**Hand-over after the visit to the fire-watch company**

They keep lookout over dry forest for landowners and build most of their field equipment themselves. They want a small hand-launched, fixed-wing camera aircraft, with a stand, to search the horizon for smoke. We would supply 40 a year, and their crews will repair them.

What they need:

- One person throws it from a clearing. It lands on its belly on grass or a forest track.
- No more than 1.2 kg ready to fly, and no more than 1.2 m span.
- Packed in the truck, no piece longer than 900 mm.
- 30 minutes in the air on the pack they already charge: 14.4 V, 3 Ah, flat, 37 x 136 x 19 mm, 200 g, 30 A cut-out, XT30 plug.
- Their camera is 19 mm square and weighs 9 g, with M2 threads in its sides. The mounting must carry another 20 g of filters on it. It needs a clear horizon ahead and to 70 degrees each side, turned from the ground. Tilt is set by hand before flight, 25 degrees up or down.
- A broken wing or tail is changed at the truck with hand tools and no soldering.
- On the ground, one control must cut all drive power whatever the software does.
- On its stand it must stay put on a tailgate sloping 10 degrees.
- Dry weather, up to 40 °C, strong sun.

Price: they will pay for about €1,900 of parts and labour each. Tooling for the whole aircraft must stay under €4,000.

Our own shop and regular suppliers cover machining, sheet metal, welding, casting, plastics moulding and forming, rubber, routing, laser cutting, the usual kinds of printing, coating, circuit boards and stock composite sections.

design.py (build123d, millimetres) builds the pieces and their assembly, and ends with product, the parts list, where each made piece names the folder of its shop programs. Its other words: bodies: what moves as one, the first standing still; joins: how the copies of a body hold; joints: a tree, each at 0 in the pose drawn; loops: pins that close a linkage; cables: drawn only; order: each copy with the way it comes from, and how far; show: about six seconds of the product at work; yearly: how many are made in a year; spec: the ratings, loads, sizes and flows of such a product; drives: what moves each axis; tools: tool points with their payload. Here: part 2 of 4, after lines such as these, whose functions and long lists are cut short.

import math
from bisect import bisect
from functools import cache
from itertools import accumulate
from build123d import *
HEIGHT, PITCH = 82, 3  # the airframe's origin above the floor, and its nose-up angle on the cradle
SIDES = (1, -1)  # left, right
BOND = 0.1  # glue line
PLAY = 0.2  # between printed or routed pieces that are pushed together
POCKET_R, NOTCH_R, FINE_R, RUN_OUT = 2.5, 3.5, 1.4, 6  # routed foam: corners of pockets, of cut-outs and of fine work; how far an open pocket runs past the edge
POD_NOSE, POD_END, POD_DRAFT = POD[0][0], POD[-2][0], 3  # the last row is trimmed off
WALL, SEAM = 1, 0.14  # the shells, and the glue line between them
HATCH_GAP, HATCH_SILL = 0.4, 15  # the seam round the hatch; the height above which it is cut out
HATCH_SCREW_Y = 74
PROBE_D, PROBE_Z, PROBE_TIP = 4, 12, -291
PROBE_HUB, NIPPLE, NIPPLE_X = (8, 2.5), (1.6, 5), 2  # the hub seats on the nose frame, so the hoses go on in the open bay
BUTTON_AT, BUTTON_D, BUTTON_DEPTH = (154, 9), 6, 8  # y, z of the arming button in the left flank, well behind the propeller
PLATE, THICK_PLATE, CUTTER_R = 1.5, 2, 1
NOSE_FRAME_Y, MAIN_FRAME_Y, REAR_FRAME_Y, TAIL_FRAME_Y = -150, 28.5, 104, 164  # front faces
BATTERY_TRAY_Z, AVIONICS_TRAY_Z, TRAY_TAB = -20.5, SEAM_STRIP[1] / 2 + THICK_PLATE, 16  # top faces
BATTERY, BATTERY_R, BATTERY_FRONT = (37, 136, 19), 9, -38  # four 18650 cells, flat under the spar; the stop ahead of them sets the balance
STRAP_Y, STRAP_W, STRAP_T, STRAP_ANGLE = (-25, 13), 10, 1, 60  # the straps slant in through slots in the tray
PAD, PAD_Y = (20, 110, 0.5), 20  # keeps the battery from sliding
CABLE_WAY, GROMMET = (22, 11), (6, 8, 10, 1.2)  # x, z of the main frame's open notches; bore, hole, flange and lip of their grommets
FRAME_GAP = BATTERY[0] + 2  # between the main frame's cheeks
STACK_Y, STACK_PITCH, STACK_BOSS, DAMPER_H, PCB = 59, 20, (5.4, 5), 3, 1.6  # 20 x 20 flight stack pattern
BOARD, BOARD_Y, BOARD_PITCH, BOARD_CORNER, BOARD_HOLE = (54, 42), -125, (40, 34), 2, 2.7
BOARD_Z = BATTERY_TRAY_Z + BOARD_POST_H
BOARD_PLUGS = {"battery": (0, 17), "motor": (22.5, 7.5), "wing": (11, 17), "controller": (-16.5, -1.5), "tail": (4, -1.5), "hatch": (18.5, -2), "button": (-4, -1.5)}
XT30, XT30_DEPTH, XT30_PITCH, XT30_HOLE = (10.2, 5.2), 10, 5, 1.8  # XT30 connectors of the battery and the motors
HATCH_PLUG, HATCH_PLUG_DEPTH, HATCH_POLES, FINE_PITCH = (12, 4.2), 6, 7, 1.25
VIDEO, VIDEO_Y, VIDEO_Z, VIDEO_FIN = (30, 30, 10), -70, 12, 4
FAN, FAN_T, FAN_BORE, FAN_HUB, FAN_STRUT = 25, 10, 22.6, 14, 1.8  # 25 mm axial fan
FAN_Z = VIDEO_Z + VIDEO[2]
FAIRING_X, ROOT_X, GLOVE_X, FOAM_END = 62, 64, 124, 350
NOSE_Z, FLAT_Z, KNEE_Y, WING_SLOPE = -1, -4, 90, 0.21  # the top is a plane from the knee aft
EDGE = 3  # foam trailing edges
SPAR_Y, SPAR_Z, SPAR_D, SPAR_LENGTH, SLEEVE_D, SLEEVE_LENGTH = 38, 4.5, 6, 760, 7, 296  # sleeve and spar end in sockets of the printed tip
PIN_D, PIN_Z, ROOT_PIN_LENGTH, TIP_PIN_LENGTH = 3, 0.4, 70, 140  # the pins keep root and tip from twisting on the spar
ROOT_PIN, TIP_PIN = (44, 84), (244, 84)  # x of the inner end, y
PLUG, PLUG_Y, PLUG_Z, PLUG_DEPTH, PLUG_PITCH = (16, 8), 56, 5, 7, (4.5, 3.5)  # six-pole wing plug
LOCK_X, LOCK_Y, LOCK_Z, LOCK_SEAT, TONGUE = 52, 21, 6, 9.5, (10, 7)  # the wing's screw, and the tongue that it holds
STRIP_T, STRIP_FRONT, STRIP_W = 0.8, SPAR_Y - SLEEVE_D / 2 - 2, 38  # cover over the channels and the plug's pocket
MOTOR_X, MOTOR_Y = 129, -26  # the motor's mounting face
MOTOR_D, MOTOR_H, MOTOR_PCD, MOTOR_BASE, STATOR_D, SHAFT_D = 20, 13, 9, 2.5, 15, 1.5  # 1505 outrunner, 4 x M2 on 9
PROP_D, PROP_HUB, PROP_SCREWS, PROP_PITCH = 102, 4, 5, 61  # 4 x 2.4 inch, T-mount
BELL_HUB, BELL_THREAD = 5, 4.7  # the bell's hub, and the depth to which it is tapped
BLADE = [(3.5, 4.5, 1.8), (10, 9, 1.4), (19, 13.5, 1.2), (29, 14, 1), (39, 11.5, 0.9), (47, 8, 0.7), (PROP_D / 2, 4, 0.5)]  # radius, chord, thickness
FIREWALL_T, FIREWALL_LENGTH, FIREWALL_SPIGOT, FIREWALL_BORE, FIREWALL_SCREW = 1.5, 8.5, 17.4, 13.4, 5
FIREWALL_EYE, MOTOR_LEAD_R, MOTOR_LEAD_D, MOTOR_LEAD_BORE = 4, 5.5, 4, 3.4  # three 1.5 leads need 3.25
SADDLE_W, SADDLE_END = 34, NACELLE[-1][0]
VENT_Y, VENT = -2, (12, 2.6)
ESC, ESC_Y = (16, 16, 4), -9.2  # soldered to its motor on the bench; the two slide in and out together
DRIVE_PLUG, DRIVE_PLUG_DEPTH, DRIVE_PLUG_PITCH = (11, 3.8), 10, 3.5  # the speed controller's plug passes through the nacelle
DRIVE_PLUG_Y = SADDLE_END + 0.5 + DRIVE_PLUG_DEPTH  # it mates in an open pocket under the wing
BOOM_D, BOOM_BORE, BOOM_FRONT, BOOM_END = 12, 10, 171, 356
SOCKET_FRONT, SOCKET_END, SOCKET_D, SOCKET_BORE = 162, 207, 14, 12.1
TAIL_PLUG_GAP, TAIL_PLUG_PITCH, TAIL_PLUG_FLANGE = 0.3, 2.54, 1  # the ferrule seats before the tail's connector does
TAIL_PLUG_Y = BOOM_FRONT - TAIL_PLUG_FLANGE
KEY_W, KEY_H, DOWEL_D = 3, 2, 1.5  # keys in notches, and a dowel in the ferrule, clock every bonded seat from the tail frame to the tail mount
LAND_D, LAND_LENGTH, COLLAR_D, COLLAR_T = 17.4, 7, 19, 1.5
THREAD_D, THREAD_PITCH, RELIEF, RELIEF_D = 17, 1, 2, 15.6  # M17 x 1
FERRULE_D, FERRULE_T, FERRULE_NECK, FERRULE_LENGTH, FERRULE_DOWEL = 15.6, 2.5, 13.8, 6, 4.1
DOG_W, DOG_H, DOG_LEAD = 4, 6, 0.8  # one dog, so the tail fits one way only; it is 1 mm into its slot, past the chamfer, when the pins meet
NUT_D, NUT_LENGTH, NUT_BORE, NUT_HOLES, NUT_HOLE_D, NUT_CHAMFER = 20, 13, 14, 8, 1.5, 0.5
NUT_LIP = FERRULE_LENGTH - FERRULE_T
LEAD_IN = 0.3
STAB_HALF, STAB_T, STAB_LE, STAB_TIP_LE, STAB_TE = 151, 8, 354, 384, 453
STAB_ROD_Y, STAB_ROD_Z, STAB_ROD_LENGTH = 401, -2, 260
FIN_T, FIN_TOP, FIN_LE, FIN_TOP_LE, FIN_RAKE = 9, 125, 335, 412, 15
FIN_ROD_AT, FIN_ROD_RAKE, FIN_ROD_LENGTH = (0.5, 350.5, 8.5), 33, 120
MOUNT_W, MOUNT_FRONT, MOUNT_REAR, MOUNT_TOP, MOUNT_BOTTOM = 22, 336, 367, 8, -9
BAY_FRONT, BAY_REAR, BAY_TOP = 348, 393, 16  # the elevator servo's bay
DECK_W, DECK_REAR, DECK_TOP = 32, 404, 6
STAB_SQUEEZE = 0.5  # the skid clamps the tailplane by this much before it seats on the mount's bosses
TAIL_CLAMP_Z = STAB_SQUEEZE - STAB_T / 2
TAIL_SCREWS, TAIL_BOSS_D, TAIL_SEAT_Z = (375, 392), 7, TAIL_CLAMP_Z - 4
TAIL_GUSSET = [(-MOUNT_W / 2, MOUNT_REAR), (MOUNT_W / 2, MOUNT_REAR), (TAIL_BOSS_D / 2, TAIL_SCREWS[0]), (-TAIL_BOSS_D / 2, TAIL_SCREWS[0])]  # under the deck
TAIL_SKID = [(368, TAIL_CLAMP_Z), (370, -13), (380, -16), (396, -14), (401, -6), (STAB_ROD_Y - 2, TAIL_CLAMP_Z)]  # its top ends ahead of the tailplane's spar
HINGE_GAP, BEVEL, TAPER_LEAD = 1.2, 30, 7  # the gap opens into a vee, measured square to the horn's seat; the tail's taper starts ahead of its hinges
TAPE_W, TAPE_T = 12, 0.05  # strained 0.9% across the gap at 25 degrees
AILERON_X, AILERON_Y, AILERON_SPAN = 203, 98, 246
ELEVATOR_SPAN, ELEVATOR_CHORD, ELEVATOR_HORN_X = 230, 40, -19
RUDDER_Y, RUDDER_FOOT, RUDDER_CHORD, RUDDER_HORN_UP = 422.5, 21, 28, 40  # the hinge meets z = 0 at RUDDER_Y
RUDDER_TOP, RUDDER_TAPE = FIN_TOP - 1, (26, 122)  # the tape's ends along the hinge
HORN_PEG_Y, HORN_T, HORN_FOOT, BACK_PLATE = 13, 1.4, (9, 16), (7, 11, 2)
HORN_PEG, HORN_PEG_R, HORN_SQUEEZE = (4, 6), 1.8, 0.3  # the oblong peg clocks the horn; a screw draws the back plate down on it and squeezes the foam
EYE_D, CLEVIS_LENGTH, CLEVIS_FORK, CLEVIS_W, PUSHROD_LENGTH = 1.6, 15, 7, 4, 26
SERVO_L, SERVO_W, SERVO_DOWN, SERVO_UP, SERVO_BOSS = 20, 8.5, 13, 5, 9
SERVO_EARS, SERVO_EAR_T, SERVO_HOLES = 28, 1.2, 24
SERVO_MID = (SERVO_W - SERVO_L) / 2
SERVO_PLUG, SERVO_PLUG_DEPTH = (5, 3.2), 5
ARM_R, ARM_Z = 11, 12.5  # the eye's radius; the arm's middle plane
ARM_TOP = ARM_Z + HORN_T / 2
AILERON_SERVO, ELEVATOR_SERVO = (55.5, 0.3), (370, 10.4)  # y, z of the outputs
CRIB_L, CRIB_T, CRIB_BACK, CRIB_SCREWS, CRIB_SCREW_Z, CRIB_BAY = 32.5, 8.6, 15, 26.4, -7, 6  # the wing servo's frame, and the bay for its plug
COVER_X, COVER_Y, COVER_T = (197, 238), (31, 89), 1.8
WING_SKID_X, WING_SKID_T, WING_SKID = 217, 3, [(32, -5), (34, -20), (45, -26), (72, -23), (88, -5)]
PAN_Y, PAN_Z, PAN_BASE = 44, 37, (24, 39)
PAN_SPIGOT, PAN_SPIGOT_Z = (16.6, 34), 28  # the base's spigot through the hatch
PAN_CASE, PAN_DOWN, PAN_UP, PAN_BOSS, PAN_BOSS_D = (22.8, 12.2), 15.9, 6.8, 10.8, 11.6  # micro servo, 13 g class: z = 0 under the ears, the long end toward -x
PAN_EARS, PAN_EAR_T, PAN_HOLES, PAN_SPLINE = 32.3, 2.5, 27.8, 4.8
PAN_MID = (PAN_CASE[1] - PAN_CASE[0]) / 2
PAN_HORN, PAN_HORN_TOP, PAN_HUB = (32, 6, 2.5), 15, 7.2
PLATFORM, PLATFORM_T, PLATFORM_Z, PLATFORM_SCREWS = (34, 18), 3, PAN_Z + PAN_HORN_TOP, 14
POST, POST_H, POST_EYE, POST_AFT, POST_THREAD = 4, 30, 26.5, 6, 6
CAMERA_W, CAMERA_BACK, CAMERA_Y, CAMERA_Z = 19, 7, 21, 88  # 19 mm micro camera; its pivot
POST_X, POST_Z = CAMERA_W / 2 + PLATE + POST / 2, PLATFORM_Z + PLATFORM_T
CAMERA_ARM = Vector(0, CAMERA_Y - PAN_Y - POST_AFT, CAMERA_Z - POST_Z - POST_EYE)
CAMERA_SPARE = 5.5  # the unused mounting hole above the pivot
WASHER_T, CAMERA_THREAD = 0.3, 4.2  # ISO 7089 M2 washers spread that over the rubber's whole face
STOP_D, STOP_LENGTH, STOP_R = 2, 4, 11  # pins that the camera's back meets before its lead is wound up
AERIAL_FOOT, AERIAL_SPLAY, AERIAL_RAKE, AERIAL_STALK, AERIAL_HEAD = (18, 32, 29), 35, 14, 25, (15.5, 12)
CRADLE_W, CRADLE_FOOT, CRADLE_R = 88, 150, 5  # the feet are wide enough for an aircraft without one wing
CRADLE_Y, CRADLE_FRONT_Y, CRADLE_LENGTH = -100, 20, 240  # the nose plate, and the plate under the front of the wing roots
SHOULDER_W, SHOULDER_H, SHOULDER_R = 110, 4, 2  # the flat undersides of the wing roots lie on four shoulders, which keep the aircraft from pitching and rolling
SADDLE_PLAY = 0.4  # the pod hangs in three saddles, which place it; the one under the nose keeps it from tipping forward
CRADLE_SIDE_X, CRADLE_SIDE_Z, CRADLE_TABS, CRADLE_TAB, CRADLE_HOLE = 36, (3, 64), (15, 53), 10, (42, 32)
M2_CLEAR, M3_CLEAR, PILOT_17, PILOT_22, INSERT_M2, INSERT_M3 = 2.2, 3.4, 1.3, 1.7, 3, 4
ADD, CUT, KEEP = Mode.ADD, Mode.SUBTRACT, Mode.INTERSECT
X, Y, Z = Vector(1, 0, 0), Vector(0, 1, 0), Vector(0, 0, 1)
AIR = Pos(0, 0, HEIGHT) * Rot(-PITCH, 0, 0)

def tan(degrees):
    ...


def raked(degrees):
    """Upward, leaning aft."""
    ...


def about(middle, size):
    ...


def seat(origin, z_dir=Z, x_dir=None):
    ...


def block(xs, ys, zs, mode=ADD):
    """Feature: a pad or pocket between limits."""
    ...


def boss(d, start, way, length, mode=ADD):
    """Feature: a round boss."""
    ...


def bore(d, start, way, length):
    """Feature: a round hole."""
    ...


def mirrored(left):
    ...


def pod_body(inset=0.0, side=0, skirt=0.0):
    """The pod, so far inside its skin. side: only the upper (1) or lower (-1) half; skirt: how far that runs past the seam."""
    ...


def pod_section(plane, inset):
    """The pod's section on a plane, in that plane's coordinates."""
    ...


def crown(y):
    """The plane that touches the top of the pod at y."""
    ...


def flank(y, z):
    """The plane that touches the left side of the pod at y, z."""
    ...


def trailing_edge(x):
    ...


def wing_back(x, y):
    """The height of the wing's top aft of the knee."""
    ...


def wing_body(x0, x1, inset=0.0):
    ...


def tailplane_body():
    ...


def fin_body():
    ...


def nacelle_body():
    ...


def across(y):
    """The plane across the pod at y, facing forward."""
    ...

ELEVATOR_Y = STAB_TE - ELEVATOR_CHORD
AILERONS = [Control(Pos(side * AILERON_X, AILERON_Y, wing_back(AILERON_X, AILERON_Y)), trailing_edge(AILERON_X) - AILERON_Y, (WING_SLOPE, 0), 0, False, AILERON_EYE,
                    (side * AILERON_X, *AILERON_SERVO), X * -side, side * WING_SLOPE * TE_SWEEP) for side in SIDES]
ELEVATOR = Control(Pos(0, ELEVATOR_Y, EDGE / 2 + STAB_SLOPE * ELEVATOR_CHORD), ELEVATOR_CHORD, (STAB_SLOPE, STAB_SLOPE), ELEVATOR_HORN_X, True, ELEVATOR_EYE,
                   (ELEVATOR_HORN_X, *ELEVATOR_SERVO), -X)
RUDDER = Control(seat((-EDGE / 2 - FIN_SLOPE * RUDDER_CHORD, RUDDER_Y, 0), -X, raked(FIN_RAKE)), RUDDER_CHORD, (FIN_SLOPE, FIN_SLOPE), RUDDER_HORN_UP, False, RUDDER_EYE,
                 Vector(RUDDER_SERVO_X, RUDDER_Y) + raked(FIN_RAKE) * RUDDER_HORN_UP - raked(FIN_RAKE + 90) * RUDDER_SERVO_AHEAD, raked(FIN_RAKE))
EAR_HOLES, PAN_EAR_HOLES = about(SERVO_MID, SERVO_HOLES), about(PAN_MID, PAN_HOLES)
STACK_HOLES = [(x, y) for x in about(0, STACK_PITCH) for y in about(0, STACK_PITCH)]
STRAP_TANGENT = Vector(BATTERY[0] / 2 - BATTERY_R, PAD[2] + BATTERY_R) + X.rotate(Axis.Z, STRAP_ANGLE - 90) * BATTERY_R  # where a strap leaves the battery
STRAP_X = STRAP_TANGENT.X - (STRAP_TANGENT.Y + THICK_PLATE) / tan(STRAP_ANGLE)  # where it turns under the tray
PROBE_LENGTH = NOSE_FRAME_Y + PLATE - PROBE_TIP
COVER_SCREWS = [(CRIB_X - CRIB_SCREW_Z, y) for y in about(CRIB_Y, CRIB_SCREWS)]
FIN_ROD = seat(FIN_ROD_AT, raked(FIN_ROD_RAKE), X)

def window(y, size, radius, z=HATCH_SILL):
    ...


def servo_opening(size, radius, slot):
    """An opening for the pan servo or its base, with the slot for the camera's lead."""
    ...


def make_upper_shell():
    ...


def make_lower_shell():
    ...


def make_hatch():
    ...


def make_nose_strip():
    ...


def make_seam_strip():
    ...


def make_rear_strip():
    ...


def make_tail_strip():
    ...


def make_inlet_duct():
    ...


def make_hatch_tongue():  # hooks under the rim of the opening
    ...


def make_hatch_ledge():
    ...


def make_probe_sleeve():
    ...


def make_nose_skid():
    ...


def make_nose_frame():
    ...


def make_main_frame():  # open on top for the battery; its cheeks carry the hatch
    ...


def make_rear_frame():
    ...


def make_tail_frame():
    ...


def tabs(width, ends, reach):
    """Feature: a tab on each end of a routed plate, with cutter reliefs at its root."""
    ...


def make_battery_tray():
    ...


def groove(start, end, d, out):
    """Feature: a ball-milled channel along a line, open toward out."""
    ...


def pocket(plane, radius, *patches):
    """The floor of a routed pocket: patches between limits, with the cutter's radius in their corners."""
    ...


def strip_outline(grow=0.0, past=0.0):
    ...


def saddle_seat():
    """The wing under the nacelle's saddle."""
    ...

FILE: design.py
@cache
def make_left_fairing():
    inner, pocket = 14, LOCK_X - 6  # it starts inside the pod and is trimmed to it
    with BuildPart() as room:
        add(wing_body(inner - 1, FAIRING_X - 1.2, WALL).moved(Pos(0, 0.4)))
        bore(SPAR_D + 3.4, (0, SPAR_Y, SPAR_Z), X, ROOT_X)
        block((0, ROOT_X), about(SPAR_Y, 1.8), (-20, 30), CUT)
        block((ROOT_PIN[0], ROOT_X), about(ROOT_PIN[1], PIN_D + 3), (-20, 30), CUT)
        block((FAIRING_X - PLUG_DEPTH, ROOT_X), about(PLUG_Y, PLUG[0] + 3.4), about(PLUG_Z, PLUG[1] + 3.4), CUT)
        block((pocket, ROOT_X), about(LOCK_Y, TONGUE[0] + 3), (-20, 30), CUT)
    with BuildPart() as fairing:
        add(wing_body(inner, FAIRING_X))
        add(room.part, mode=CUT)
        bore(SPAR_D + PLAY, (0, SPAR_Y, SPAR_Z), X, ROOT_X)
        bore(PIN_D + PLAY, (ROOT_PIN[0] - 1, ROOT_PIN[1], PIN_Z), X, ROOT_PIN_LENGTH)
        chamfer(fairing.faces().sort_by(Axis.X)[-1].edges().filter_by(GeomType.CIRCLE), 0.5)
        block((pocket, ROOT_X), about(PLUG_Y, PLUG[0] + PLAY), about(PLUG_Z, PLUG[1] + PLAY), CUT)
        block((pocket - 1, ROOT_X), about(LOCK_Y, TONGUE[0] + 2 * PLAY), (LOCK_Z - TONGUE[1] - 2 * PLAY, LOCK_Z), CUT)
        bore(M3_CLEAR, (LOCK_X, LOCK_Y, LOCK_Z - 1), Z, 20)
        bore(6.2, (LOCK_X, LOCK_Y, LOCK_SEAT), Z, 20)
        add(pod_body(-PLAY), mode=CUT)
    return fairing.part


def make_right_fairing():
    return mirrored(make_left_fairing())


@cache
def make_left_rib():
    with BuildPart() as rib:
        block((LOCK_X - 5, FAIRING_X), about(LOCK_Y, TONGUE[0]), (LOCK_Z - TONGUE[1], LOCK_Z))
        chamfer(rib.faces().sort_by(Axis.X)[0].edges(), 1)
        add(wing_body(FAIRING_X, ROOT_X))
        bore(INSERT_M3, (LOCK_X, LOCK_Y, LOCK_Z), -Z, TONGUE[1])
        with BuildSketch(Plane.YZ.offset(FAIRING_X)):
            with Locations((SPAR_Y, SPAR_Z)):
                Circle((SPAR_D + PLAY) / 2)
            with Locations((ROOT_PIN[1], PIN_Z)):
                Circle((PIN_D + PLAY) / 2)
            with Locations((PLUG_Y, PLUG_Z)):
                Rectangle(PLUG[0] + PLAY, PLUG[1] + PLAY)
        extrude(amount=ROOT_X - FAIRING_X, mode=CUT)
        extrude(strip_outline(2 * PLAY, RUN_OUT), STRIP_T, both=True, mode=CUT)
    return rib.part


def make_right_rib():
    return mirrored(make_left_rib())


@cache
def make_left_nacelle():
    room = ESC_Y + ESC[1] / 2 + PLAY
    with BuildPart() as nacelle:
        add(wing_body(*about(MOTOR_X, SADDLE_W)))
        split(bisect_by=across(SADDLE_END))
        add(nacelle_body())
        add(saddle_seat(), mode=CUT)
        with BuildSketch(across(room)), Locations((MOTOR_X, 0)):
            Circle((FIREWALL_SPIGOT + PLAY) / 2)
        extrude(amount=room - MOTOR_Y, mode=CUT)
        for side in SIDES:  # rails for the motor controller
            block(about(MOTOR_X + side * 7.5, 3), (ESC_Y - ESC[1] / 2, room), (-ESC[2] / 2 - 1.2, -ESC[2] / 2))
            block(about(MOTOR_X + side * 8, 2.4), (ESC_Y - ESC[1] / 2 + 1, room), (PCB + PLAY - ESC[2] / 2, PCB + PLAY + 1.2 - ESC[2] / 2))
            bore(4.6, (MOTOR_X + side * MOTOR_D / 2, MOTOR_Y + FIREWALL_SCREW, 0), X * side, 2)
        bore(M2_CLEAR, (MOTOR_X - MOTOR_D, MOTOR_Y + FIREWALL_SCREW, 0), X, 2 * MOTOR_D)
        bore(7, (MOTOR_X, room - 1, -4.5), Y, 40)  # cooling air
        block(about(MOTOR_X, DRIVE_PLUG[0] + 3 * PLAY), (room - 1, SADDLE_END), about(NOSE_Z, DRIVE_PLUG[1] + 4 * PLAY), CUT)  # way for the plug
        with BuildSketch(), Locations((MOTOR_X, VENT_Y)):
            SlotOverall(*VENT, rotation=90)
        extrude(amount=20, mode=CUT)
    return nacelle.part


def make_right_nacelle():
    return mirrored(make_left_nacelle())


def turned(*profile):
    """Feature: a profile of (diameter, z), revolved."""
    revolve(Face(Wire.make_polygon([(d / 2, 0, z) for d, z in profile])), Axis.Z)


def make_firewall():
    with BuildPart() as firewall:
        turned((FIREWALL_EYE, 0), (MOTOR_D, 0), (MOTOR_D, -FIREWALL_T), (FIREWALL_SPIGOT, -FIREWALL_T), (FIREWALL_SPIGOT, LEAD_IN - FIREWALL_LENGTH),
               (FIREWALL_SPIGOT - 2 * LEAD_IN, -FIREWALL_LENGTH), (FIREWALL_BORE, -FIREWALL_LENGTH), (FIREWALL_BORE, -FIREWALL_T), (FIREWALL_EYE, -FIREWALL_T))
        with PolarLocations(MOTOR_PCD / 2, 4):
            Hole(M2_CLEAR / 2)
        with PolarLocations(MOTOR_LEAD_R, 1, 45):
            Hole(MOTOR_LEAD_D / 2)
        bore(2, (-MOTOR_D, 0, -FIREWALL_SCREW), X, 2 * MOTOR_D)  # M2 each side
    return firewall.part


def make_servo_frame():
    with BuildPart() as frame:
        block(about(0, CRIB_L), about(0, CRIB_T), (-CRIB_BACK, SERVO_UP - 1))
        block(about(0, SERVO_L + PLAY), about(0, CRIB_T), (-SERVO_DOWN - PLAY, SERVO_UP), CUT)
        block(about(0, SERVO_EARS + 2 * PLAY), about(0, CRIB_T), (0, SERVO_EAR_T + PLAY), CUT)
        for x in about(0, CRIB_SCREWS):
            bore(PILOT_17, (x, -CRIB_T / 2, CRIB_SCREW_Z), Y, CRIB_T)
        bore(SERVO_PLUG[0] + 1, (0, 0, 0), -Z, CRIB_BACK)  # passes the servo's plug
    return frame.part


@cache
def make_left_servo_cover():
    with BuildPart() as cover:
        block(COVER_X, COVER_Y, (FLAT_Z - COVER_T, FLAT_Z))
        fillet(cover.edges().filter_by(Axis.Z), 10)
        with BuildSketch(Plane.YZ.offset(WING_SKID_X)) as skid:
            Polygon(*WING_SKID, align=None)
            fillet(skid.vertices().sort_by(Axis.Y)[:3], 9)
        extrude(amount=WING_SKID_T / 2, both=True)
        with BuildSketch(Plane.XY.offset(FLAT_Z)):
            with Locations((AILERON_X, AILERON_SERVO[0])):
                SlotOverall(20, 4, rotation=90)
            with Locations(*COVER_SCREWS):
                Circle(1)
        extrude(amount=-COVER_T, mode=CUT)
    return cover.part


def make_right_servo_cover():
    return mirrored(make_left_servo_cover())


# ---------------------------------------------------------------- control surfaces

def wedge(control):
    """The corners (y, z) of a control surface's section. Its trailing edge stands square to the horn's seat."""
    (top, under), nose, square = control.slopes, HINGE_GAP / 2, Plane(control.peg).z_dir
    lean = square.Y / square.Z
    corners = []
    for y, slant in ((nose, tan(BEVEL - math.degrees(math.atan(lean)))), (control.chord, -lean)):
        drop = (control.thick - (top + under) * y) / (1 + under * slant)
        corners.append([(y, -top * y), (y + slant * drop, -top * y - drop)])
    return corners[0] + corners[1][::-1]


def peg_outline():
    return window(0, [size + BOND for size in HORN_PEG], HORN_PEG_R, 0)


def peg_hole(place):
    """Feature: the hole for a horn's peg."""
    extrude(place * peg_outline(), 15, both=True, mode=CUT)


def surface(control, xs):  # the origin is the horn's seat
    with BuildPart() as strip:
        with BuildSketch(control.peg.inverse() * Plane.YZ.offset(xs[0]).location):
            Polygon(*wedge(control), align=None)
        extrude(amount=xs[1] - xs[0])
        peg_hole(Plane.XY)
    return strip.part


@cache
def make_left_aileron():
    control, nose = AILERONS[0], AILERON_Y + HINGE_GAP / 2
    sections = []
    for x in about(AILERON_X, AILERON_SPAN):
        top, te = wing_back(x, nose), trailing_edge(x)
        sections.append(Face(Wire.make_polygon([(x, nose, top), (x, nose + (top - FLAT_Z) * tan(BEVEL), FLAT_Z), (x, te, FLAT_Z), (x, te, FLAT_Z + EDGE)])))
    with BuildPart() as aileron:
        loft(sections, ruled=True)
        peg_hole(control.horn)
    return aileron.part


def make_right_aileron():
    return mirrored(make_left_aileron())


def make_elevator():
    return surface(ELEVATOR, about(0, ELEVATOR_SPAN))


def make_rudder():
    with BuildPart() as rudder:
        add(surface(RUDDER, (0, 2 * FIN_TOP)))
        for z, keep in ((RUDDER_FOOT, Keep.TOP), (RUDDER_TOP, Keep.BOTTOM)):
            level = Plane(RUDDER.horn.inverse() * Pos(0, RUDDER_Y + z * tan(FIN_RAKE), z))
            split(bisect_by=Plane(level.origin, z_dir=(level.z_dir.X, level.z_dir.Y, 0)), keep=keep)
    return rudder.part


def hinge_tape(xs):
    with BuildPart() as tape:
        block(xs, about(0, TAPE_W), (0, TAPE_T))
    return tape.part


def make_aileron_hinge():
    return hinge_tape(about(0, AILERON_SPAN))


def make_elevator_hinge():
    return hinge_tape(about(0, ELEVATOR_SPAN))


def make_rudder_hinge():
    return hinge_tape(RUDDER_TAPE)


def horn(control):
    eye, back = control.eye, Plane(control.horn.inverse() * control.back_plate)
    with BuildPart() as lever:
        extrude(window(0, HORN_PEG, HORN_PEG_R, 0), -control.thick)
        split(bisect_by=back, keep=Keep.BOTTOM)
        chamfer(lever.faces().sort_by(Axis.Z)[0].edges(), LEAD_IN)
        bore(PILOT_17, back.origin, -back.z_dir, 5)
        extrude(window(2, HORN_FOOT, 2, 0), 1.2)
        with BuildSketch(Plane.YZ):
            with Locations(eye):
                Circle(2.2)
            rim = Vector(eye[1], -eye[0]).normalized() * 2.2
            Polygon((-5.5, 1), (5, 1), tuple(Vector(eye) + rim)[:2], tuple(Vector(eye) - rim)[:2], align=None)
            with Locations(eye):
                Circle(EYE_D / 2, mode=CUT)
        extrude(amount=HORN_T / 2, both=True)
    return lever.part


def make_aileron_horn():
    return horn(AILERONS[0])


def make_elevator_horn():
    return horn(ELEVATOR)


def make_rudder_horn():
    return horn(RUDDER)


def make_back_plate():
    with BuildPart() as plate:
        extrude(window(1, BACK_PLATE[:2], 2, 0), BACK_PLATE[2])
        Hole(1)
    return plate.part


# ---------------------------------------------------------------- boom and tail

def notch(width, zs):
    """Feature: a notch through one side of a tube, for a key of this width."""
    block((0, NUT_D), about(0, width + BOND), zs, CUT)


def make_boom_socket():  # z runs aft from the pod's end
    front, end = SOCKET_FRONT - POD_END, SOCKET_END - POD_END
    with BuildPart() as socket:
        turned((SOCKET_BORE, front), (SOCKET_D - 2 * LEAD_IN, front), (SOCKET_D, front + LEAD_IN), (SOCKET_D, -LAND_LENGTH), (LAND_D, -LAND_LENGTH), (LAND_D, 0),
               (COLLAR_D, 0), (COLLAR_D, COLLAR_T), (RELIEF_D, COLLAR_T), (RELIEF_D, COLLAR_T + RELIEF), (THREAD_D, COLLAR_T + RELIEF),
               (THREAD_D, end - (THREAD_D - RELIEF_D) / 2), (RELIEF_D, end), (SOCKET_BORE + 2 * LEAD_IN, end), (SOCKET_BORE, end - LEAD_IN))
        notch(DOG_W, (end - DOG_H - PLAY, end))  # for the ferrule's dog
        notch(KEY_W, (front, TAIL_FRAME_Y + PLATE - POD_END))  # for the keys of the tail frame and the connector
    return socket.part


def make_boom_ferrule():
    with BuildPart() as ferrule:
        turned((SOCKET_BORE, -DOG_H), (FERRULE_D, -DOG_H), (FERRULE_D, FERRULE_T), (FERRULE_NECK, FERRULE_T), (FERRULE_NECK, FERRULE_LENGTH - LEAD_IN),
               (FERRULE_NECK - 2 * LEAD_IN, FERRULE_LENGTH), (SOCKET_BORE, FERRULE_LENGTH))
        for side in SIDES:
            block(about(0, NUT_D), (side * DOG_W / 2, side * NUT_D), (-DOG_H, 0), CUT)
        block((-NUT_D, 0), about(0, NUT_D), (-DOG_H, 0), CUT)
        chamfer(ferrule.edges().group_by(Axis.Z)[0].filter_by(Axis.X), DOG_LEAD)
        bore(DOWEL_D + BOND, (0, 0, FERRULE_DOWEL), -X, FERRULE_D)
    return ferrule.part


def make_boom_nut():  # z = 0 where it bears on the ferrule
    mouth = NUT_LIP - NUT_LENGTH
    with BuildPart() as nut:
        turned((NUT_BORE, NUT_LIP), (NUT_D - 2 * NUT_CHAMFER, NUT_LIP), (NUT_D, NUT_LIP - NUT_CHAMFER), (NUT_D, mouth + NUT_CHAMFER),
               (NUT_D - 2 * NUT_CHAMFER, mouth), (THREAD_D, mouth), (THREAD_D, -RELIEF), (THREAD_D + PLAY, -RELIEF), (THREAD_D + PLAY, 0), (NUT_BORE, 0))
        with Locations((0, 0, NUT_LIP / 2)), PolarLocations(NUT_D / 2, NUT_HOLES), Locations(Rot(0, 90, 0)):
            Hole(NUT_HOLE_D / 2, NUT_HOLE_D)  # for a pin spanner
    return nut.part


def make_tail_mount():
    (y, z), ears, half = ELEVATOR_SERVO, ELEVATOR_HORN_X + ARM_Z, MOUNT_W / 2
    with BuildPart() as mount:
        with BuildSketch(across(MOUNT_REAR)), Locations((0, (MOUNT_TOP + MOUNT_BOTTOM) / 2)):
            RectangleRounded(MOUNT_W, MOUNT_TOP - MOUNT_BOTTOM, 4)
        extrude(amount=MOUNT_REAR - MOUNT_FRONT)
        chamfer(mount.faces().sort_by(Axis.Y)[0].edges(), 0.8)
        extrude(window((MOUNT_REAR + DECK_REAR) / 2, (DECK_W, DECK_REAR - MOUNT_REAR), 4, DECK_TOP), STAB_T / 2 - DECK_TOP)
        extrude(window((BAY_FRONT + BAY_REAR) / 2, (MOUNT_W, BAY_REAR - BAY_FRONT), 2.5, BAY_TOP), STAB_T / 2 - BAY_TOP)
        with BuildSketch(Plane.XY.offset(TAIL_CLAMP_Z)):  # the gusset carries the skid's landing load to the boom's seat
            Polygon(*TAIL_GUSSET, align=None)
        extrude(amount=STAB_T - STAB_SQUEEZE)
        for screw in TAIL_SCREWS:  # the bosses keep the screws from crushing the foam
            boss(TAIL_BOSS_D, (0, screw, TAIL_CLAMP_Z), Z, STAB_T - STAB_SQUEEZE)
            bore(INSERT_M3, (0, screw, TAIL_CLAMP_Z), Z, 6)
        bore(BOOM_D + PLAY, (0, MOUNT_FRONT, 0), Y, BOOM_END - MOUNT_FRONT)
        bore(BOOM_BORE - 1, (0, BOOM_END, 0), Y, 8)
        block((-half, half - 1.4), about(y - SERVO_MID, SERVO_L + 2 * PLAY), (DECK_TOP, 2 * z - DECK_TOP), CUT)
        block((-half, ears), about(y - SERVO_MID, SERVO_EARS + 1), (DECK_TOP, 2 * z - DECK_TOP), CUT)
        block((1, half - 1.4), (BOOM_END + 1.5, MOUNT_REAR - 1), (-1, 13), CUT)  # way for the leads
        for front in (BOOM_END + 1.5, y + 11.5):  # windows for the servos' plugs
            block((half - 2, half), (front, front + 4), (7.5, 13), CUT)
        block((BOOM_BORE / 2, BOOM_D / 2 + 1), (BOOM_END - KEY_H + PLAY, BOOM_END), about(0, KEY_W - BOND))  # key
        for hole in EAR_HOLES:
            bore(PILOT_17, (ears, y - hole, z), X, 5)
        bore(PIN_D + PLAY, FIN_ROD_AT, raked(FIN_ROD_RAKE), 20)
    return mount.part


def make_tail_skid():
    with BuildPart() as skid:
        with BuildSketch(Plane.YZ) as side:
            Polygon(*TAIL_SKID, align=None)
            fillet(side.vertices().sort_by(Axis.Y)[:3], 5)
        extrude(amount=6, both=True)
        with Locations(*[Pos(0, y, TAIL_SEAT_Z - 10) * Rot(180, 0, 0) for y in TAIL_SCREWS]):
            CounterBoreHole(M3_CLEAR / 2, 3.1, 10)
    return skid.part


def tailplane_blank():
    with BuildPart() as blank:
        add(tailplane_body())
        extrude(pocket(Plane.XY, POCKET_R, (about(0, ELEVATOR_SPAN + 3), (ELEVATOR_Y - HINGE_GAP / 2, STAB_TE + RUN_OUT))), STAB_T, both=True, mode=CUT)
        with BuildSketch() as cut_out:
            with Locations((0, MOUNT_REAR)):
                Rectangle(MOUNT_W, MOUNT_REAR - MOUNT_FRONT, align=(Align.CENTER, Align.MAX))
            Polygon(*TAIL_GUSSET, align=None)  # for the mount's gusset
            offset(amount=PLAY, kind=Kind.INTERSECTION)
            fillet(cut_out.vertices().group_by(Axis.Y)[1], FINE_R)
            with Locations(*[(0, y) for y in TAIL_SCREWS]):
                Circle((TAIL_BOSS_D + PLAY) / 2)
        extrude(amount=STAB_T, both=True, mode=CUT)
    return blank.part


def tailplane_groove():
    return (*(Vector(x, STAB_ROD_Y, STAB_ROD_Z) for x in about(0, STAB_ROD_LENGTH)), PIN_D + BOND)


def make_tailplane():
    with BuildPart() as tailplane:
        add(tailplane_blank())
        groove(*tailplane_groove(), -Z)
    return tailplane.part


def fin_blank():
    hinge = RUDDER_Y - HINGE_GAP / 2
    with BuildPart() as blank:
        add(fin_body())
        with BuildSketch(Plane.YZ):  # the foot steps over the mount, and the rear edge is the hinge line
            Polygon((FIN_LE - 5, 0), (STAB_TE + 50, 0), (STAB_TE + 50, FIN_TOP + 5), (hinge + (FIN_TOP + 5) * tan(FIN_RAKE), FIN_TOP + 5),
                    (hinge + RUDDER_FOOT * tan(FIN_RAKE), RUDDER_FOOT), (DECK_REAR, DECK_TOP), (BAY_REAR + PLAY, DECK_TOP), (BAY_REAR + PLAY, BAY_TOP),
                    (BAY_FRONT - PLAY, BAY_TOP), (BAY_FRONT - PLAY, MOUNT_TOP), (FIN_LE - 5, MOUNT_TOP), align=None)
            with Locations(((BAY_FRONT + BAY_REAR) / 2, BAY_TOP - FINE_R / 2 - PLAY)), GridLocations(BAY_REAR - BAY_FRONT - FINE_R, 0, 2, 1):
                Circle(FINE_R)  # corner reliefs
        extrude(amount=FIN_T, both=True, mode=CUT)
    return blank.part


def fin_groove():  # the spar lies in the left side
    return FIN_ROD.position, (FIN_ROD * Pos(0, 0, FIN_ROD_LENGTH)).position, PIN_D + BOND


def fin_pocket():  # for the rudder servo's case, ears and arm
    return pocket(RUDDER.servo * Plane.XZ.offset((SERVO_W + BOND) / 2).location, FINE_R,
                  (about(SERVO_MID, SERVO_L + BOND), (-SERVO_DOWN - FINE_R, SERVO_BOSS)),
                  (about(SERVO_MID, SERVO_EARS + 2 * FINE_R), (0, 3)),
                  ((-9, 9), (SERVO_BOSS - 3, ARM_TOP + 2)))


def make_fin():
    with BuildPart() as fin:
        add(fin_blank())
        extrude(fin_pocket(), FIN_T, dir=X, mode=CUT)
        groove(*fin_groove(), X)
    return fin.part


# ---------------------------------------------------------------- camera unit

def make_pan_base():
    with BuildPart() as base:
        extrude(window(PAN_Y - PAN_MID, PAN_BASE, 2, PAN_Z), HATCH_SILL - PAN_Z)
        add(pod_body(-BOND), mode=CUT)
        extrude(window(PAN_Y - PAN_MID, PAN_SPIGOT, 3, PAN_Z), PAN_SPIGOT_Z - PAN_Z)
        extrude(servo_opening(PAN_CASE[::-1], 0.4, 2.4), PAN_Z, dir=Z, mode=CUT)
        with Locations(*[(0, PAN_Y - hole, PAN_Z) for hole in PAN_EAR_HOLES]):
            Hole(PILOT_17 / 2)
    return base.part


def make_camera_platform():
    with BuildPart() as platform:
        extrude(window(2, PLATFORM, 2, 0), PLATFORM_T)
        with GridLocations(PLATFORM_SCREWS, 0, 2, 1):
            Hole(1.8 / 2)
        with Locations((0, POST_AFT)), GridLocations(2 * POST_X, 0, 2, 1):
            Hole(M2_CLEAR / 2)
        Hole(2)  # to reach the horn's screw
    return platform.part


def make_camera_post():
    with BuildPart() as post:
        with BuildSketch():
            Rectangle(POST, POST)
        extrude(amount=POST_H)
        bore(2, (0, 0, 0), Z, POST_THREAD)  # M2
        bore(1.6, (0, 0, 0), Z, POST_THREAD + 1.5)
        bore(M2_CLEAR, (-POST, 0, POST_EYE), X, 2 * POST)
    return post.part


def make_camera_arm():
    with BuildPart() as arm:
        with BuildSketch(), Locations((CAMERA_ARM.length / 2, 0)):
            SlotCenterToCenter(CAMERA_ARM.length, 5.4)
            with GridLocations(CAMERA_ARM.length, 0, 2, 1):
                Circle(M2_CLEAR / 2, mode=CUT)
            with Locations((CAMERA_ARM.length / 2 - STOP_R, 0)):
                Circle((STOP_D + BOND) / 2, mode=CUT)
        extrude(amount=PLATE / 2, both=True)
    return arm.part


# ---------------------------------------------------------------- cradle

def cradle_end(y):
    top = HEIGHT + FLAT_Z / raked(PITCH).Z - (y + THICK_PLATE) * tan(PITCH)  # the underside of the wing roots
    edge = [(CRADLE_FOOT / 2, 0), (CRADLE_W / 2, top - 2 * SHOULDER_H)]
    if y > CRADLE_Y:  # the nose plate has no wing to carry
        edge += [(SHOULDER_W / 2, top - SHOULDER_H), (SHOULDER_W / 2, top)]
    with BuildPart() as plate:
        with BuildSketch():
            Polygon(*edge, *[(-x, z) for x, z in edge[::-1]], align=None)
            fillet([v for v in vertices() if v.Y > 0], SHOULDER_R)
            fillet(vertices().group_by(Axis.Y)[0], CRADLE_R)
            add(pod_section(Plane(AIR.inverse() * across(y).location), -SADDLE_PLAY), mode=CUT)
            if y == CRADLE_FRONT_Y:  # slots from below, halved with those of the side plates
                with Locations(*[(side * CRADLE_SIDE_X, 0) for side in SIDES]):
                    SlotCenterToCenter(sum(CRADLE_SIDE_Z), THICK_PLATE + PLAY, rotation=90, mode=CUT)
            else:
                with Locations(*[(side * CRADLE_SIDE_X, z) for side in SIDES for z in CRADLE_TABS]):
                    Rectangle(THICK_PLATE + PLAY, CRADLE_TAB + PLAY, mode=CUT)
                    with GridLocations(THICK_PLATE - 2 * PLAY, CRADLE_TAB - 2 * PLAY, 2, 2):
                        Circle(CUTTER_R, mode=CUT)  # corner reliefs
        extrude(amount=THICK_PLATE)
    return plate.part


def make_cradle_nose():
    return cradle_end(CRADLE_Y)


def make_cradle_front():
    return cradle_end(CRADLE_FRONT_Y)


def make_cradle_rear():
    return cradle_end(CRADLE_Y + CRADLE_LENGTH - THICK_PLATE)


def make_cradle_side():  # x is up, y aft
    ends = (THICK_PLATE, CRADLE_LENGTH - THICK_PLATE)
    with BuildPart() as plate:
        with BuildSketch():
            with Locations((sum(CRADLE_SIDE_Z) / 2, CRADLE_LENGTH / 2)):
                Rectangle(CRADLE_SIDE_Z[1] - CRADLE_SIDE_Z[0], ends[1] - ends[0])
            with Locations(*[(z, 0) for z in CRADLE_TABS]):
                tabs(CRADLE_TAB, ends, THICK_PLATE + 1)
            with Locations((CRADLE_HOLE[0], CRADLE_LENGTH / 2)), GridLocations(0, CRADLE_LENGTH / 2, 1, 2):
                Circle(CRADLE_HOLE[1] / 2, mode=CUT)
            with Locations((CRADLE_SIDE_Z[1], CRADLE_FRONT_Y + THICK_PLATE / 2 - CRADLE_Y)):  # slot from above for the front plate
                SlotCenterToCenter(CRADLE_SIDE_Z[1] - CRADLE_SIDE_Z[0], THICK_PLATE + PLAY, mode=CUT)
        extrude(amount=THICK_PLATE / 2, both=True)
    return plate.part

# ---------------------------------------------------------------- bought parts

def tube(d, inside, length):
    with BuildPart() as stock:
        with BuildSketch():
            Circle(d / 2)
            if inside:
                Circle(inside / 2, mode=CUT)
        extrude(amount=length)
    return stock.part


def make_boom():
    length = BOOM_END - BOOM_FRONT
    with BuildPart() as boom:
        boss(BOOM_D, (0, 0, 0), Z, length)
        Hole(BOOM_BORE / 2)
        for ends in ((0, KEY_H), (length - KEY_H, length)):  # for the keys of the connector and the tail mount
            notch(KEY_W, ends)
        bore(DOWEL_D + BOND, (0, 0, SOCKET_END + FERRULE_DOWEL - BOOM_FRONT), -X, BOOM_D)
    return boom.part


@cache
def cap_screw(d, length):  # ISO 4762
    head, key = {2: (3.8, 1.5), 3: (5.5, 2.5)}[d]
    with BuildPart() as screw:
        turned((0, -length), (d, -length), (d, 0), (head, 0), (head, 0.9 * d), (head - 0.2 * d, d), (0, d))
        with BuildSketch(Plane.XY.offset(d)):
            RegularPolygon(key / 2, 6, major_radius=False)
        extrude(amount=-0.55 * d, mode=CUT)
    return screw.part


@cache
def pan_screw(d, length):  # ISO 7045, and tapping screws
    head, high = {1.7: (3.2, 1.4), 2: (4, 1.6), 2.2: (4.2, 1.8)}[d]
    with BuildPart() as screw:
        turned((0, -length), (d, -length), (d, 0), (head, 0), (head, high / 2), (0.65 * head, high), (0, high))
        with BuildSketch(Plane.XY.offset(high)):
            Rectangle(d, d / 4)
            Rectangle(d / 4, d)
        extrude(amount=-high / 2, mode=CUT)
    return screw.part


def make_nut():  # ISO 4032 M2
    with BuildPart() as nut:
        with BuildSketch():
            RegularPolygon(2, 6, major_radius=False)
            Circle(1, mode=CUT)
        extrude(amount=1.6)
    return nut.part


def make_motor_base():
    with BuildPart() as base:
        with BuildSketch():
            Circle(MOTOR_D / 2 - 1)
            with PolarLocations(MOTOR_D / 2 - 2, 4, 45):
                Circle(3.8, mode=CUT)  # open between the four arms
            with PolarLocations(MOTOR_LEAD_R, 1, 45):
                Circle(MOTOR_LEAD_BORE / 2, mode=CUT)  # leads
            with PolarLocations(MOTOR_PCD / 2, 4):
                Circle(1, mode=CUT)
        extrude(amount=MOTOR_BASE)
        boss(6, (0, 0, 0), Z, MOTOR_H - BELL_HUB - 0.1)  # bearing tube
        Hole(1.55)
    return base.part


def make_motor_stator():
    with BuildPart() as stator, Locations((0, 0, MOTOR_H / 2)):
        Cylinder(STATOR_D / 2, 5)
        Cylinder(STATOR_D / 2 - 1, 7)  # the coils stand out of the stack
        Hole(3)
        with Locations((0, 0, 3.5)):
            Hole(4, BELL_HUB - 2.8)  # clears the bell's hub
        with PolarLocations(STATOR_D * 0.42, 9):
            Box(STATOR_D * 0.3, 0.6, MOTOR_H, mode=CUT)
    return stator.part


def make_motor_bell():
    top, rim, magnets = MOTOR_H - 0.8, MOTOR_BASE + 0.5, STATOR_D + 0.5
    with BuildPart() as bell:
        turned((0, 0.5), (3, 0.5), (3, MOTOR_H - BELL_HUB), (7.5, MOTOR_H - BELL_HUB), (7.5, top - 1.5), (magnets, top - 1.5), (magnets, rim), (MOTOR_D, rim), (MOTOR_D, top - 1),
               (MOTOR_D - 2, top), (8, top), (8, MOTOR_H), (SHAFT_D, MOTOR_H), (SHAFT_D, MOTOR_H + PROP_HUB - PLAY), (0, MOTOR_H + PROP_HUB - PLAY))
        with BuildSketch(Plane.XY.offset(top)), PolarLocations(6, 6, 30):
            RectangleRounded(3, 3.8, 1.2)  # air windows between six spokes
        extrude(amount=-1.5, mode=CUT)
        with Locations((0, 0, MOTOR_H)), GridLocations(PROP_SCREWS, 0, 2, 1):
            Hole(1, BELL_THREAD)
    return bell.part


@cache
def make_left_propeller():
    sections = []
    for radius, chord, thick in BLADE:
        twist = min(math.degrees(math.atan(PROP_PITCH / (2 * math.pi * radius))), 32)
        faces = [Edge.make_spline([Vector(0, -chord / 2, 0), Vector(0, 0, bulge * thick), Vector(0, chord / 2, 0)]) for bulge in (0.8, -0.2)]
        sections.append(Pos(radius, 0, PROP_HUB / 2) * Rot(twist, 0, 0) * Wire(faces))
    with BuildPart() as propeller:
        boss(10, (0, 0, 0), Z, PROP_HUB)
        with PolarLocations(0, 2):
            add(Solid.make_loft(sections))
        Hole(SHAFT_D / 2 + 0.02)
        with GridLocations(PROP_SCREWS, 0, 2, 1):
            Hole(M2_CLEAR / 2)
    return propeller.part


def make_right_propeller():
    return mirrored(make_left_propeller())


def make_servo_case():
    with BuildPart() as case:
        with BuildSketch(Plane.XY.offset(-SERVO_DOWN)), Locations((SERVO_MID, 0)):
            RectangleRounded(SERVO_L, SERVO_W, 0.6)
        extrude(amount=SERVO_DOWN + SERVO_UP)
        with BuildSketch(), Locations((SERVO_MID, 0)):
            RectangleRounded(SERVO_EARS, SERVO_W, 0.6)
            with GridLocations(SERVO_HOLES, 0, 2, 1):
                Circle(0.9, mode=CUT)
        extrude(amount=SERVO_EAR_T)
        boss(SERVO_W - 0.3, (0, 0, SERVO_UP), Z, SERVO_BOSS - SERVO_UP)
        boss(5, (-5, 0, SERVO_UP), Z, SERVO_BOSS - SERVO_UP - 1)  # second gear's cover
        bore(4.1, (0, 0, SERVO_BOSS), -Z, 5)
    return case.part


def make_pan_servo():
    with BuildPart() as case:
        with BuildSketch(Plane.XY.offset(-PAN_DOWN)), Locations((PAN_MID, 0)):
            RectangleRounded(*PAN_CASE, 0.6)
        extrude(amount=PAN_DOWN + PAN_UP)
        with BuildSketch(), Locations((PAN_MID, 0)):
            RectangleRounded(PAN_EARS, PAN_CASE[1], 1)
            with GridLocations(PAN_HOLES, 0, 2, 1):
                Circle(1, mode=CUT)
        extrude(amount=PAN_EAR_T)
        boss(PAN_BOSS_D, (0, 0, PAN_UP), Z, PAN_BOSS - PAN_UP)
        boss(5.6, (-6.6, 0, PAN_UP), Z, PAN_BOSS - PAN_UP)  # second gear's cover
        bore(PAN_SPLINE + 0.1, (0, 0, PAN_BOSS), -Z, 5)
    return case.part


def servo_output(shaft, hub, collar, top):
    """Feature: the splined shaft and the horn's hub, with its screw's recess."""
    turned((0, collar - 5), (shaft, collar - 5), (shaft, collar + 0.3), (hub, collar + 0.3), (hub, top), (3.6, top), (3.6, top - 0.5), (0, top - 0.2))


def make_servo_arm():
    with BuildPart() as arm:
        with BuildSketch(Plane.XY.offset(ARM_TOP)):
            Polygon((2, -2.2), (ARM_R, -1.9), (ARM_R, 1.9), (2, 2.2), align=None)
            with Locations((ARM_R, 0)):
                Circle(1.9)
            with Locations((ARM_R, 0), (ARM_R - 3, 0), (ARM_R - 6, 0)):
                Circle(EYE_D / 2, mode=CUT)
        extrude(amount=-HORN_T)
        servo_output(4, 6, SERVO_BOSS, ARM_TOP)
    return arm.part


def make_servo_cross():
    with BuildPart() as arm:
        with BuildSketch(Plane.XY.offset(PAN_HORN_TOP)):
            SlotOverall(*PAN_HORN[:2], rotation=90)
            Circle(2, mode=CUT)
            with GridLocations(0, PLATFORM_SCREWS, 1, 2):
                Circle(PILOT_17 / 2, mode=CUT)
        extrude(amount=-PAN_HORN[2])
        servo_output(PAN_SPLINE, PAN_HUB, PAN_BOSS, PAN_HORN_TOP)
    return arm.part


def make_clevis():
    with BuildPart() as clevis:
        with BuildSketch():
            SlotCenterPoint((CLEVIS_FORK / 2, 0), (0, 0), CLEVIS_W)
        extrude(amount=CLEVIS_W / 2, both=True)
        boss(CLEVIS_W - 0.2, (CLEVIS_FORK, 0, 0), X, CLEVIS_LENGTH - CLEVIS_FORK)
        block((-CLEVIS_W, CLEVIS_FORK), about(0, CLEVIS_W), about(0, HORN_T + 0.3), CUT)
        Cylinder(EYE_D / 2 - 0.05, CLEVIS_W)  # the pin snaps into the far jaw
        bore(2, (CLEVIS_FORK, 0, 0), X, CLEVIS_LENGTH)
    return clevis.part


def make_keeper():  # silicone band that keeps a clevis shut
    with BuildPart() as keeper:
        with BuildSketch(Plane.YZ.offset(4)):
            RectangleRounded(CLEVIS_W + 1.4, CLEVIS_W + 1.4, 1)
            Rectangle(CLEVIS_W, CLEVIS_W, mode=CUT)
        extrude(amount=2.5)
    return keeper.part


def socket_half(outline, depth, poles, d):
    """A connector's fixed half, below its mating face. poles: two pitches and two counts."""
    with BuildPart() as socket:
        extrude(outline, -depth)
        with GridLocations(*poles):
            Hole(d / 2, 5)
    return socket.part


def plug_half(outline, depth, poles, d):
    with BuildPart() as plug:
        extrude(outline, depth)
        with BuildSketch(), GridLocations(*poles):
            Circle(d / 2)
        extrude(amount=-4.5)
    return plug.part


def make_wing_socket():
    return socket_half(window(0, PLUG, 1, 0), PLUG_DEPTH, (*PLUG_PITCH, 3, 2), 1.4)


def make_wing_plug():
    return plug_half(window(0, PLUG, 1, 0), PLUG_DEPTH, (*PLUG_PITCH, 3, 2), 1.4)


def make_tail_socket():
    back = SOCKET_FRONT + TAIL_PLUG_GAP - TAIL_PLUG_Y
    with BuildPart() as socket:
        add(socket_half(Face(Wire.make_circle((SOCKET_BORE - BOND) / 2)), -back, (TAIL_PLUG_PITCH, TAIL_PLUG_PITCH, 3, 2), 0.8))
        boss(SOCKET_D, (0, 0, back), -Z, TAIL_PLUG_FLANGE)
        block((SOCKET_BORE / 2 - 1, SOCKET_D / 2 - PLAY), about(0, KEY_W), (back, back + KEY_H - PLAY))
    return socket.part


def make_tail_plug():
    with BuildPart() as plug:
        add(plug_half(Face(Wire.make_circle((BOOM_BORE - BOND) / 2)), PLUG_DEPTH, (TAIL_PLUG_PITCH, TAIL_PLUG_PITCH, 3, 2), 0.8))
        boss(BOOM_D - PLAY, (0, 0, 0), Z, TAIL_PLUG_FLANGE)
        block((BOOM_BORE / 2 - 1, BOOM_D / 2 - 2 * PLAY), about(0, KEY_W), (TAIL_PLUG_FLANGE, TAIL_PLUG_FLANGE + KEY_H - PLAY))
    return plug.part


def make_xt30_socket():
    with BuildPart() as socket:
        add(socket_half(window(0, XT30, 1.2, 0), XT30_DEPTH, (XT30_PITCH, 0, 2, 1), 2))
        for x in about(0, XT30_PITCH):
            boss(XT30_HOLE - PLAY, (x, 0, -XT30_DEPTH), -Z, PCB + 1)
    return socket.part


def make_xt30_plug():
    return plug_half(window(0, XT30, 1.2, 0), XT30_DEPTH, (XT30_PITCH, 0, 2, 1), 2)


def make_hatch_socket():
    return socket_half(window(0, HATCH_PLUG, 0.5, 0), HATCH_PLUG_DEPTH, (FINE_PITCH, 0, HATCH_POLES, 1), 0.6)


def make_hatch_plug():
    return plug_half(window(0, HATCH_PLUG, 0.5, 0), HATCH_PLUG_DEPTH, (FINE_PITCH, 0, HATCH_POLES, 1), 0.6)


def make_drive_socket():
    return socket_half(window(0, DRIVE_PLUG, 1, 0), DRIVE_PLUG_DEPTH, (DRIVE_PLUG_PITCH, 0, 3, 1), 2)


def make_drive_plug():
    return plug_half(window(0, DRIVE_PLUG, 1, 0), DRIVE_PLUG_DEPTH, (DRIVE_PLUG_PITCH, 0, 3, 1), 2)


def make_servo_socket():
    return socket_half(window(0, SERVO_PLUG, 0.5, 0), PLUG_DEPTH, (FINE_PITCH, 0, 3, 1), 0.6)


def make_servo_plug():
    return plug_half(window(0, SERVO_PLUG, 0.5, 0), SERVO_PLUG_DEPTH, (FINE_PITCH, 0, 3, 1), 0.6)


def make_frame_grommet():  # open on one side, so that leads are laid in with their plugs on
    inside, hole, flange, lip = GROMMET
    with BuildPart() as grommet:
        turned((inside, -lip), (flange - 1, -lip), (flange, 0), (hole, 0), (hole, PLATE), (flange, PLATE), (flange - 1, PLATE + lip), (inside, PLATE + lip))
        split(bisect_by=Plane.YZ.offset(FRAME_GAP / 2 - CABLE_WAY[0]))
    return grommet.part


def make_button_body():
    with BuildPart() as body:
        turned((0, -BUTTON_DEPTH), (BUTTON_D, -BUTTON_DEPTH), (BUTTON_D, BOND), (BUTTON_D + 2, BOND), (BUTTON_D + 1, 1.2), (4.1, 1.2), (4.1, -2), (0, -2))
    return body.part


def make_battery():
    with BuildPart() as pack:
        with BuildSketch(Plane.XZ):
            RectangleRounded(BATTERY[0], BATTERY[2], BATTERY_R, align=(Align.CENTER, Align.MIN))
        extrude(amount=-BATTERY[1])
    return pack.part


def make_battery_pad():
    with BuildPart() as pad:
        extrude(window(0, PAD[:2], 3, 0), PAD[2])
    return pad.part


def make_strap():  # round the battery and through its tray
    x, z, _ = STRAP_TANGENT
    with BuildPart() as strap:
        with BuildSketch(Plane.XZ) as loop:
            with Locations((0, PAD[2])):
                RectangleRounded(BATTERY[0], BATTERY[2], BATTERY_R, align=(Align.CENTER, Align.MIN))
            Polygon((-STRAP_X, -THICK_PLATE), (STRAP_X, -THICK_PLATE), (x, z), (-x, z), align=None)
            inside = loop.face()
            offset(amount=STRAP_T)
            add(inside, mode=CUT)
        extrude(amount=STRAP_W / 2, both=True)
    return strap.part


def module(size, board, chip, holes=()):
    """A bought board with its chip or shield on top."""
    with BuildPart() as unit:
        extrude(window(0, size[:2], 1.5, 0), board)
        extrude(window(0, chip, 0.5, board), size[2] - board)
        if holes:
            with Locations(*holes):
                Hole(1.2)
    return unit.part


def make_video_transmitter():
    with BuildPart() as unit:
        extrude(window(0, VIDEO[:2], 3, 0), VIDEO[2])
        with BuildSketch(Plane.XY.offset(VIDEO[2])), PolarLocations(0, 2, angular_range=180), GridLocations(3, 0, 5, 1):
            Rectangle(2, VIDEO[1])  # the air leaves between the fins on all four sides
        extrude(amount=-VIDEO_FIN, mode=CUT)
        with Locations(*STACK_HOLES):
            Hole(1.2)
    return unit.part


def make_fan_frame():
    with BuildPart() as frame:
        extrude(window(0, (FAN, FAN), 2, 0), FAN_T)
        Hole(FAN_BORE / 2)
        with Locations(*STACK_HOLES):
            Hole(1.4)
        with BuildSketch():
            Circle(FAN_HUB / 2)
            with PolarLocations(FAN_BORE / 4, 3, -90):
                Rectangle(FAN_BORE / 2 + 1, 2)
        extrude(amount=FAN_STRUT)
    return frame.part


def make_fan_rotor():  # flat blades
    high = FAN_T - FAN_STRUT - 4 * PLAY
    with BuildPart() as rotor, Locations((0, 0, FAN_STRUT + 2 * PLAY + high / 2)):
        Cylinder(FAN_HUB / 2, high)
        with PolarLocations((FAN_HUB + FAN_BORE) / 4 - 0.7, 7):
            Box((FAN_BORE - FAN_HUB) / 2, 7, 0.6, rotation=(40, 0, 0))
    return rotor.part


def make_probe():
    with BuildPart() as probe:
        turned((1.2, 0), (2.4, 0), (PROBE_D, 2.5), (PROBE_D, PROBE_LENGTH), (0, PROBE_LENGTH), (0, 10), (1.2, 10))
        boss(PROBE_HUB[0], (0, 0, PROBE_LENGTH), Z, PROBE_HUB[1])
        for side in SIDES:  # total and static pressure nipples
            boss(NIPPLE[0], (side * NIPPLE_X, 0, PROBE_LENGTH + PROBE_HUB[1]), Z, NIPPLE[1])
        with Locations((0, 0, 16)), PolarLocations(PROBE_D / 2, 4), Locations(Rot(0, 90, 0)):
            Hole(0.3, 0.6)  # static ports
    return probe.part


def make_whip():
    with BuildPart() as whip:
        turned((0, 20), (5, 20), (5, 50), (3, 54), (2.4, 89), (1.4, 90), (0, 90))
    return whip.part


def make_aerial_stalk():
    with BuildPart() as stalk:
        turned((0, -4), (3, -4), (3, AERIAL_STALK - 10), (5.5, AERIAL_STALK), (3, AERIAL_STALK), (3, AERIAL_STALK + 2), (0, AERIAL_STALK + 2))
        for z in (2, 8):  # the two plates of the radiator, and the wires between them
            boss(AERIAL_HEAD[0] - 4, (0, 0, AERIAL_STALK + z), Z, 1)
        with Locations((0, 0, AERIAL_STALK + 5.5)), PolarLocations(4.5, 4):
            Cylinder(0.8, 5)
    return stalk.part


def make_aerial_cap():
    d, high = AERIAL_HEAD
    with BuildPart() as cap:
        turned((3, 0), (d - 3, 0), (d, 1.5), (d, high - 1), (d - 2, high), (0, high), (0, high - 1), (d - 2, high - 1), (d - 2, 1.5), (3, 1.5))
    return cap.part


def make_camera_body():  # z looks ahead from the pivot
    with BuildPart() as body:
        extrude(window(0, (CAMERA_W, CAMERA_W), 2, -CAMERA_BACK), 11)
        for side in SIDES:
            bore(2, (side * CAMERA_W / 2, 0, 0), X * -side, CAMERA_THREAD)
            bore(1.6, (side * CAMERA_W / 2, CAMERA_SPARE, 0), X * -side, CAMERA_THREAD)
    return body.part


def make_camera_lens():
    with BuildPart() as lens:
        loft([window(0, (CAMERA_W, CAMERA_W), 2, 4), window(0, (CAMERA_W - 2, CAMERA_W - 2), 6, 14)])
        turned((0, 14), (14, 14), (14, 18.5), (13, 19), (10, 19), (7, 17.5), (0, 18.5))
    return lens.part


def make_cable_tie():  # round the right post and the camera's lead
    with BuildPart() as tie:
        with BuildSketch(), Locations((0, 1)):
            RectangleRounded(POST + 1.4, POST + 3.4, 0.7)
            Rectangle(POST, POST + 2, mode=CUT)
            with Locations((POST / 2 + 1.6, 0)):
                Rectangle(2.6, 3)
        extrude(amount=2)
    return tie.part


# ---------------------------------------------------------------- assembly

def along_span(side, x, y, z):
    return AIR * seat((side * x, y, z), X * side, Y)


if __name__ == "__main__":
    insert_m3, servo_case, servo_arm, clevis = tube(INSERT_M3, 3, -4), make_servo_case(), make_servo_arm(), make_clevis()
    stack, platform, camera = AIR * Pos(0, STACK_Y, 0), AIR * Pos(0, PAN_Y, PLATFORM_Z), AIR * seat((0, CAMERA_Y, CAMERA_Z), -Y, X)
    board, fan, xt30_socket, xt30_plug = AIR * Pos(0, BOARD_Y, BOARD_Z + PCB), AIR * Pos(0, VIDEO_Y, FAN_Z), make_xt30_socket(), make_xt30_plug()
    xt30, hatch_plug = board * Pos(0, 0, XT30_DEPTH), board * Pos(*BOARD_PLUGS["hatch"], HATCH_PLUG_DEPTH)
    seams, drive_plugs = [AIR * seat((0, 0, 0), Z * side, X * side) for side in SIDES], [AIR * seat((side * MOTOR_X, DRIVE_PLUG_Y, NOSE_Z), -Y, X) for side in SIDES]
    elbow, stop = (PAN_Y + POST_AFT, POST_Z + POST_EYE), Vector(0, CAMERA_Y, CAMERA_Z) - CAMERA_ARM.normalized() * STOP_R
    assembly = Compound(children=[
        AIR * make_lower_shell(),  # Lower shell-1
        AIR * make_upper_shell(),  # Upper shell-1
        *[seam * make_nose_strip() for seam in seams],  # Nose seam strip
        *[seam * make_seam_strip() for seam in seams],  # Seam strip
        *[seam * make_rear_strip() for seam in seams],  # Rear seam strip
        *[seam * make_tail_strip() for seam in seams],  # Tail seam strip
        AIR * make_hatch(),  # Hatch-1
        AIR * make_inlet_duct(),  # Inlet duct-1
        AIR * make_hatch_tongue(),  # Hatch tongue-1
        AIR * make_hatch_ledge(),  # Hatch ledge-1
        AIR * crown(HATCH_SCREW_Y).offset(-WALL - PLAY).location * tube(INSERT_M2, 2, -4),  # Hatch insert-1
        AIR * crown(HATCH_SCREW_Y).location * pan_screw(2, 5),  # Hatch screw-1
        AIR * make_nose_skid(),  # Nose skid-1
        AIR * flank(*BUTTON_AT).location * make_button_body(),  # Arming switch-1
        AIR * flank(*BUTTON_AT).offset(-2).location * tube(4, 0, 4),  # Arming button-1
        AIR * make_probe_sleeve(),  # Probe sleeve-1
        AIR * seat((0, PROBE_TIP, PROBE_Z), Y, X) * make_probe(),  # Pitot probe-1
        AIR * across(NOSE_FRAME_Y + PLATE).location * make_nose_frame(),  # Nose bulkhead-1
        AIR * across(MAIN_FRAME_Y + PLATE).location * make_main_frame(),  # Main bulkhead-1
        *[AIR * seat((side * CABLE_WAY[0], MAIN_FRAME_Y, CABLE_WAY[1]), Y, X * side) * make_frame_grommet() for side in SIDES],  # Bulkhead grommet
        AIR * across(REAR_FRAME_Y + PLATE).location * make_rear_frame(),  # Rear bulkhead-1
        AIR * across(TAIL_FRAME_Y + PLATE).location * make_tail_frame(),  # Tail bulkhead-1
        AIR * Pos(0, 0, BATTERY_TRAY_Z - THICK_PLATE) * make_battery_tray(),  # Battery tray-1
        AIR * Pos(0, PAD_Y, BATTERY_TRAY_Z) * make_battery_pad(),  # Battery pad-1
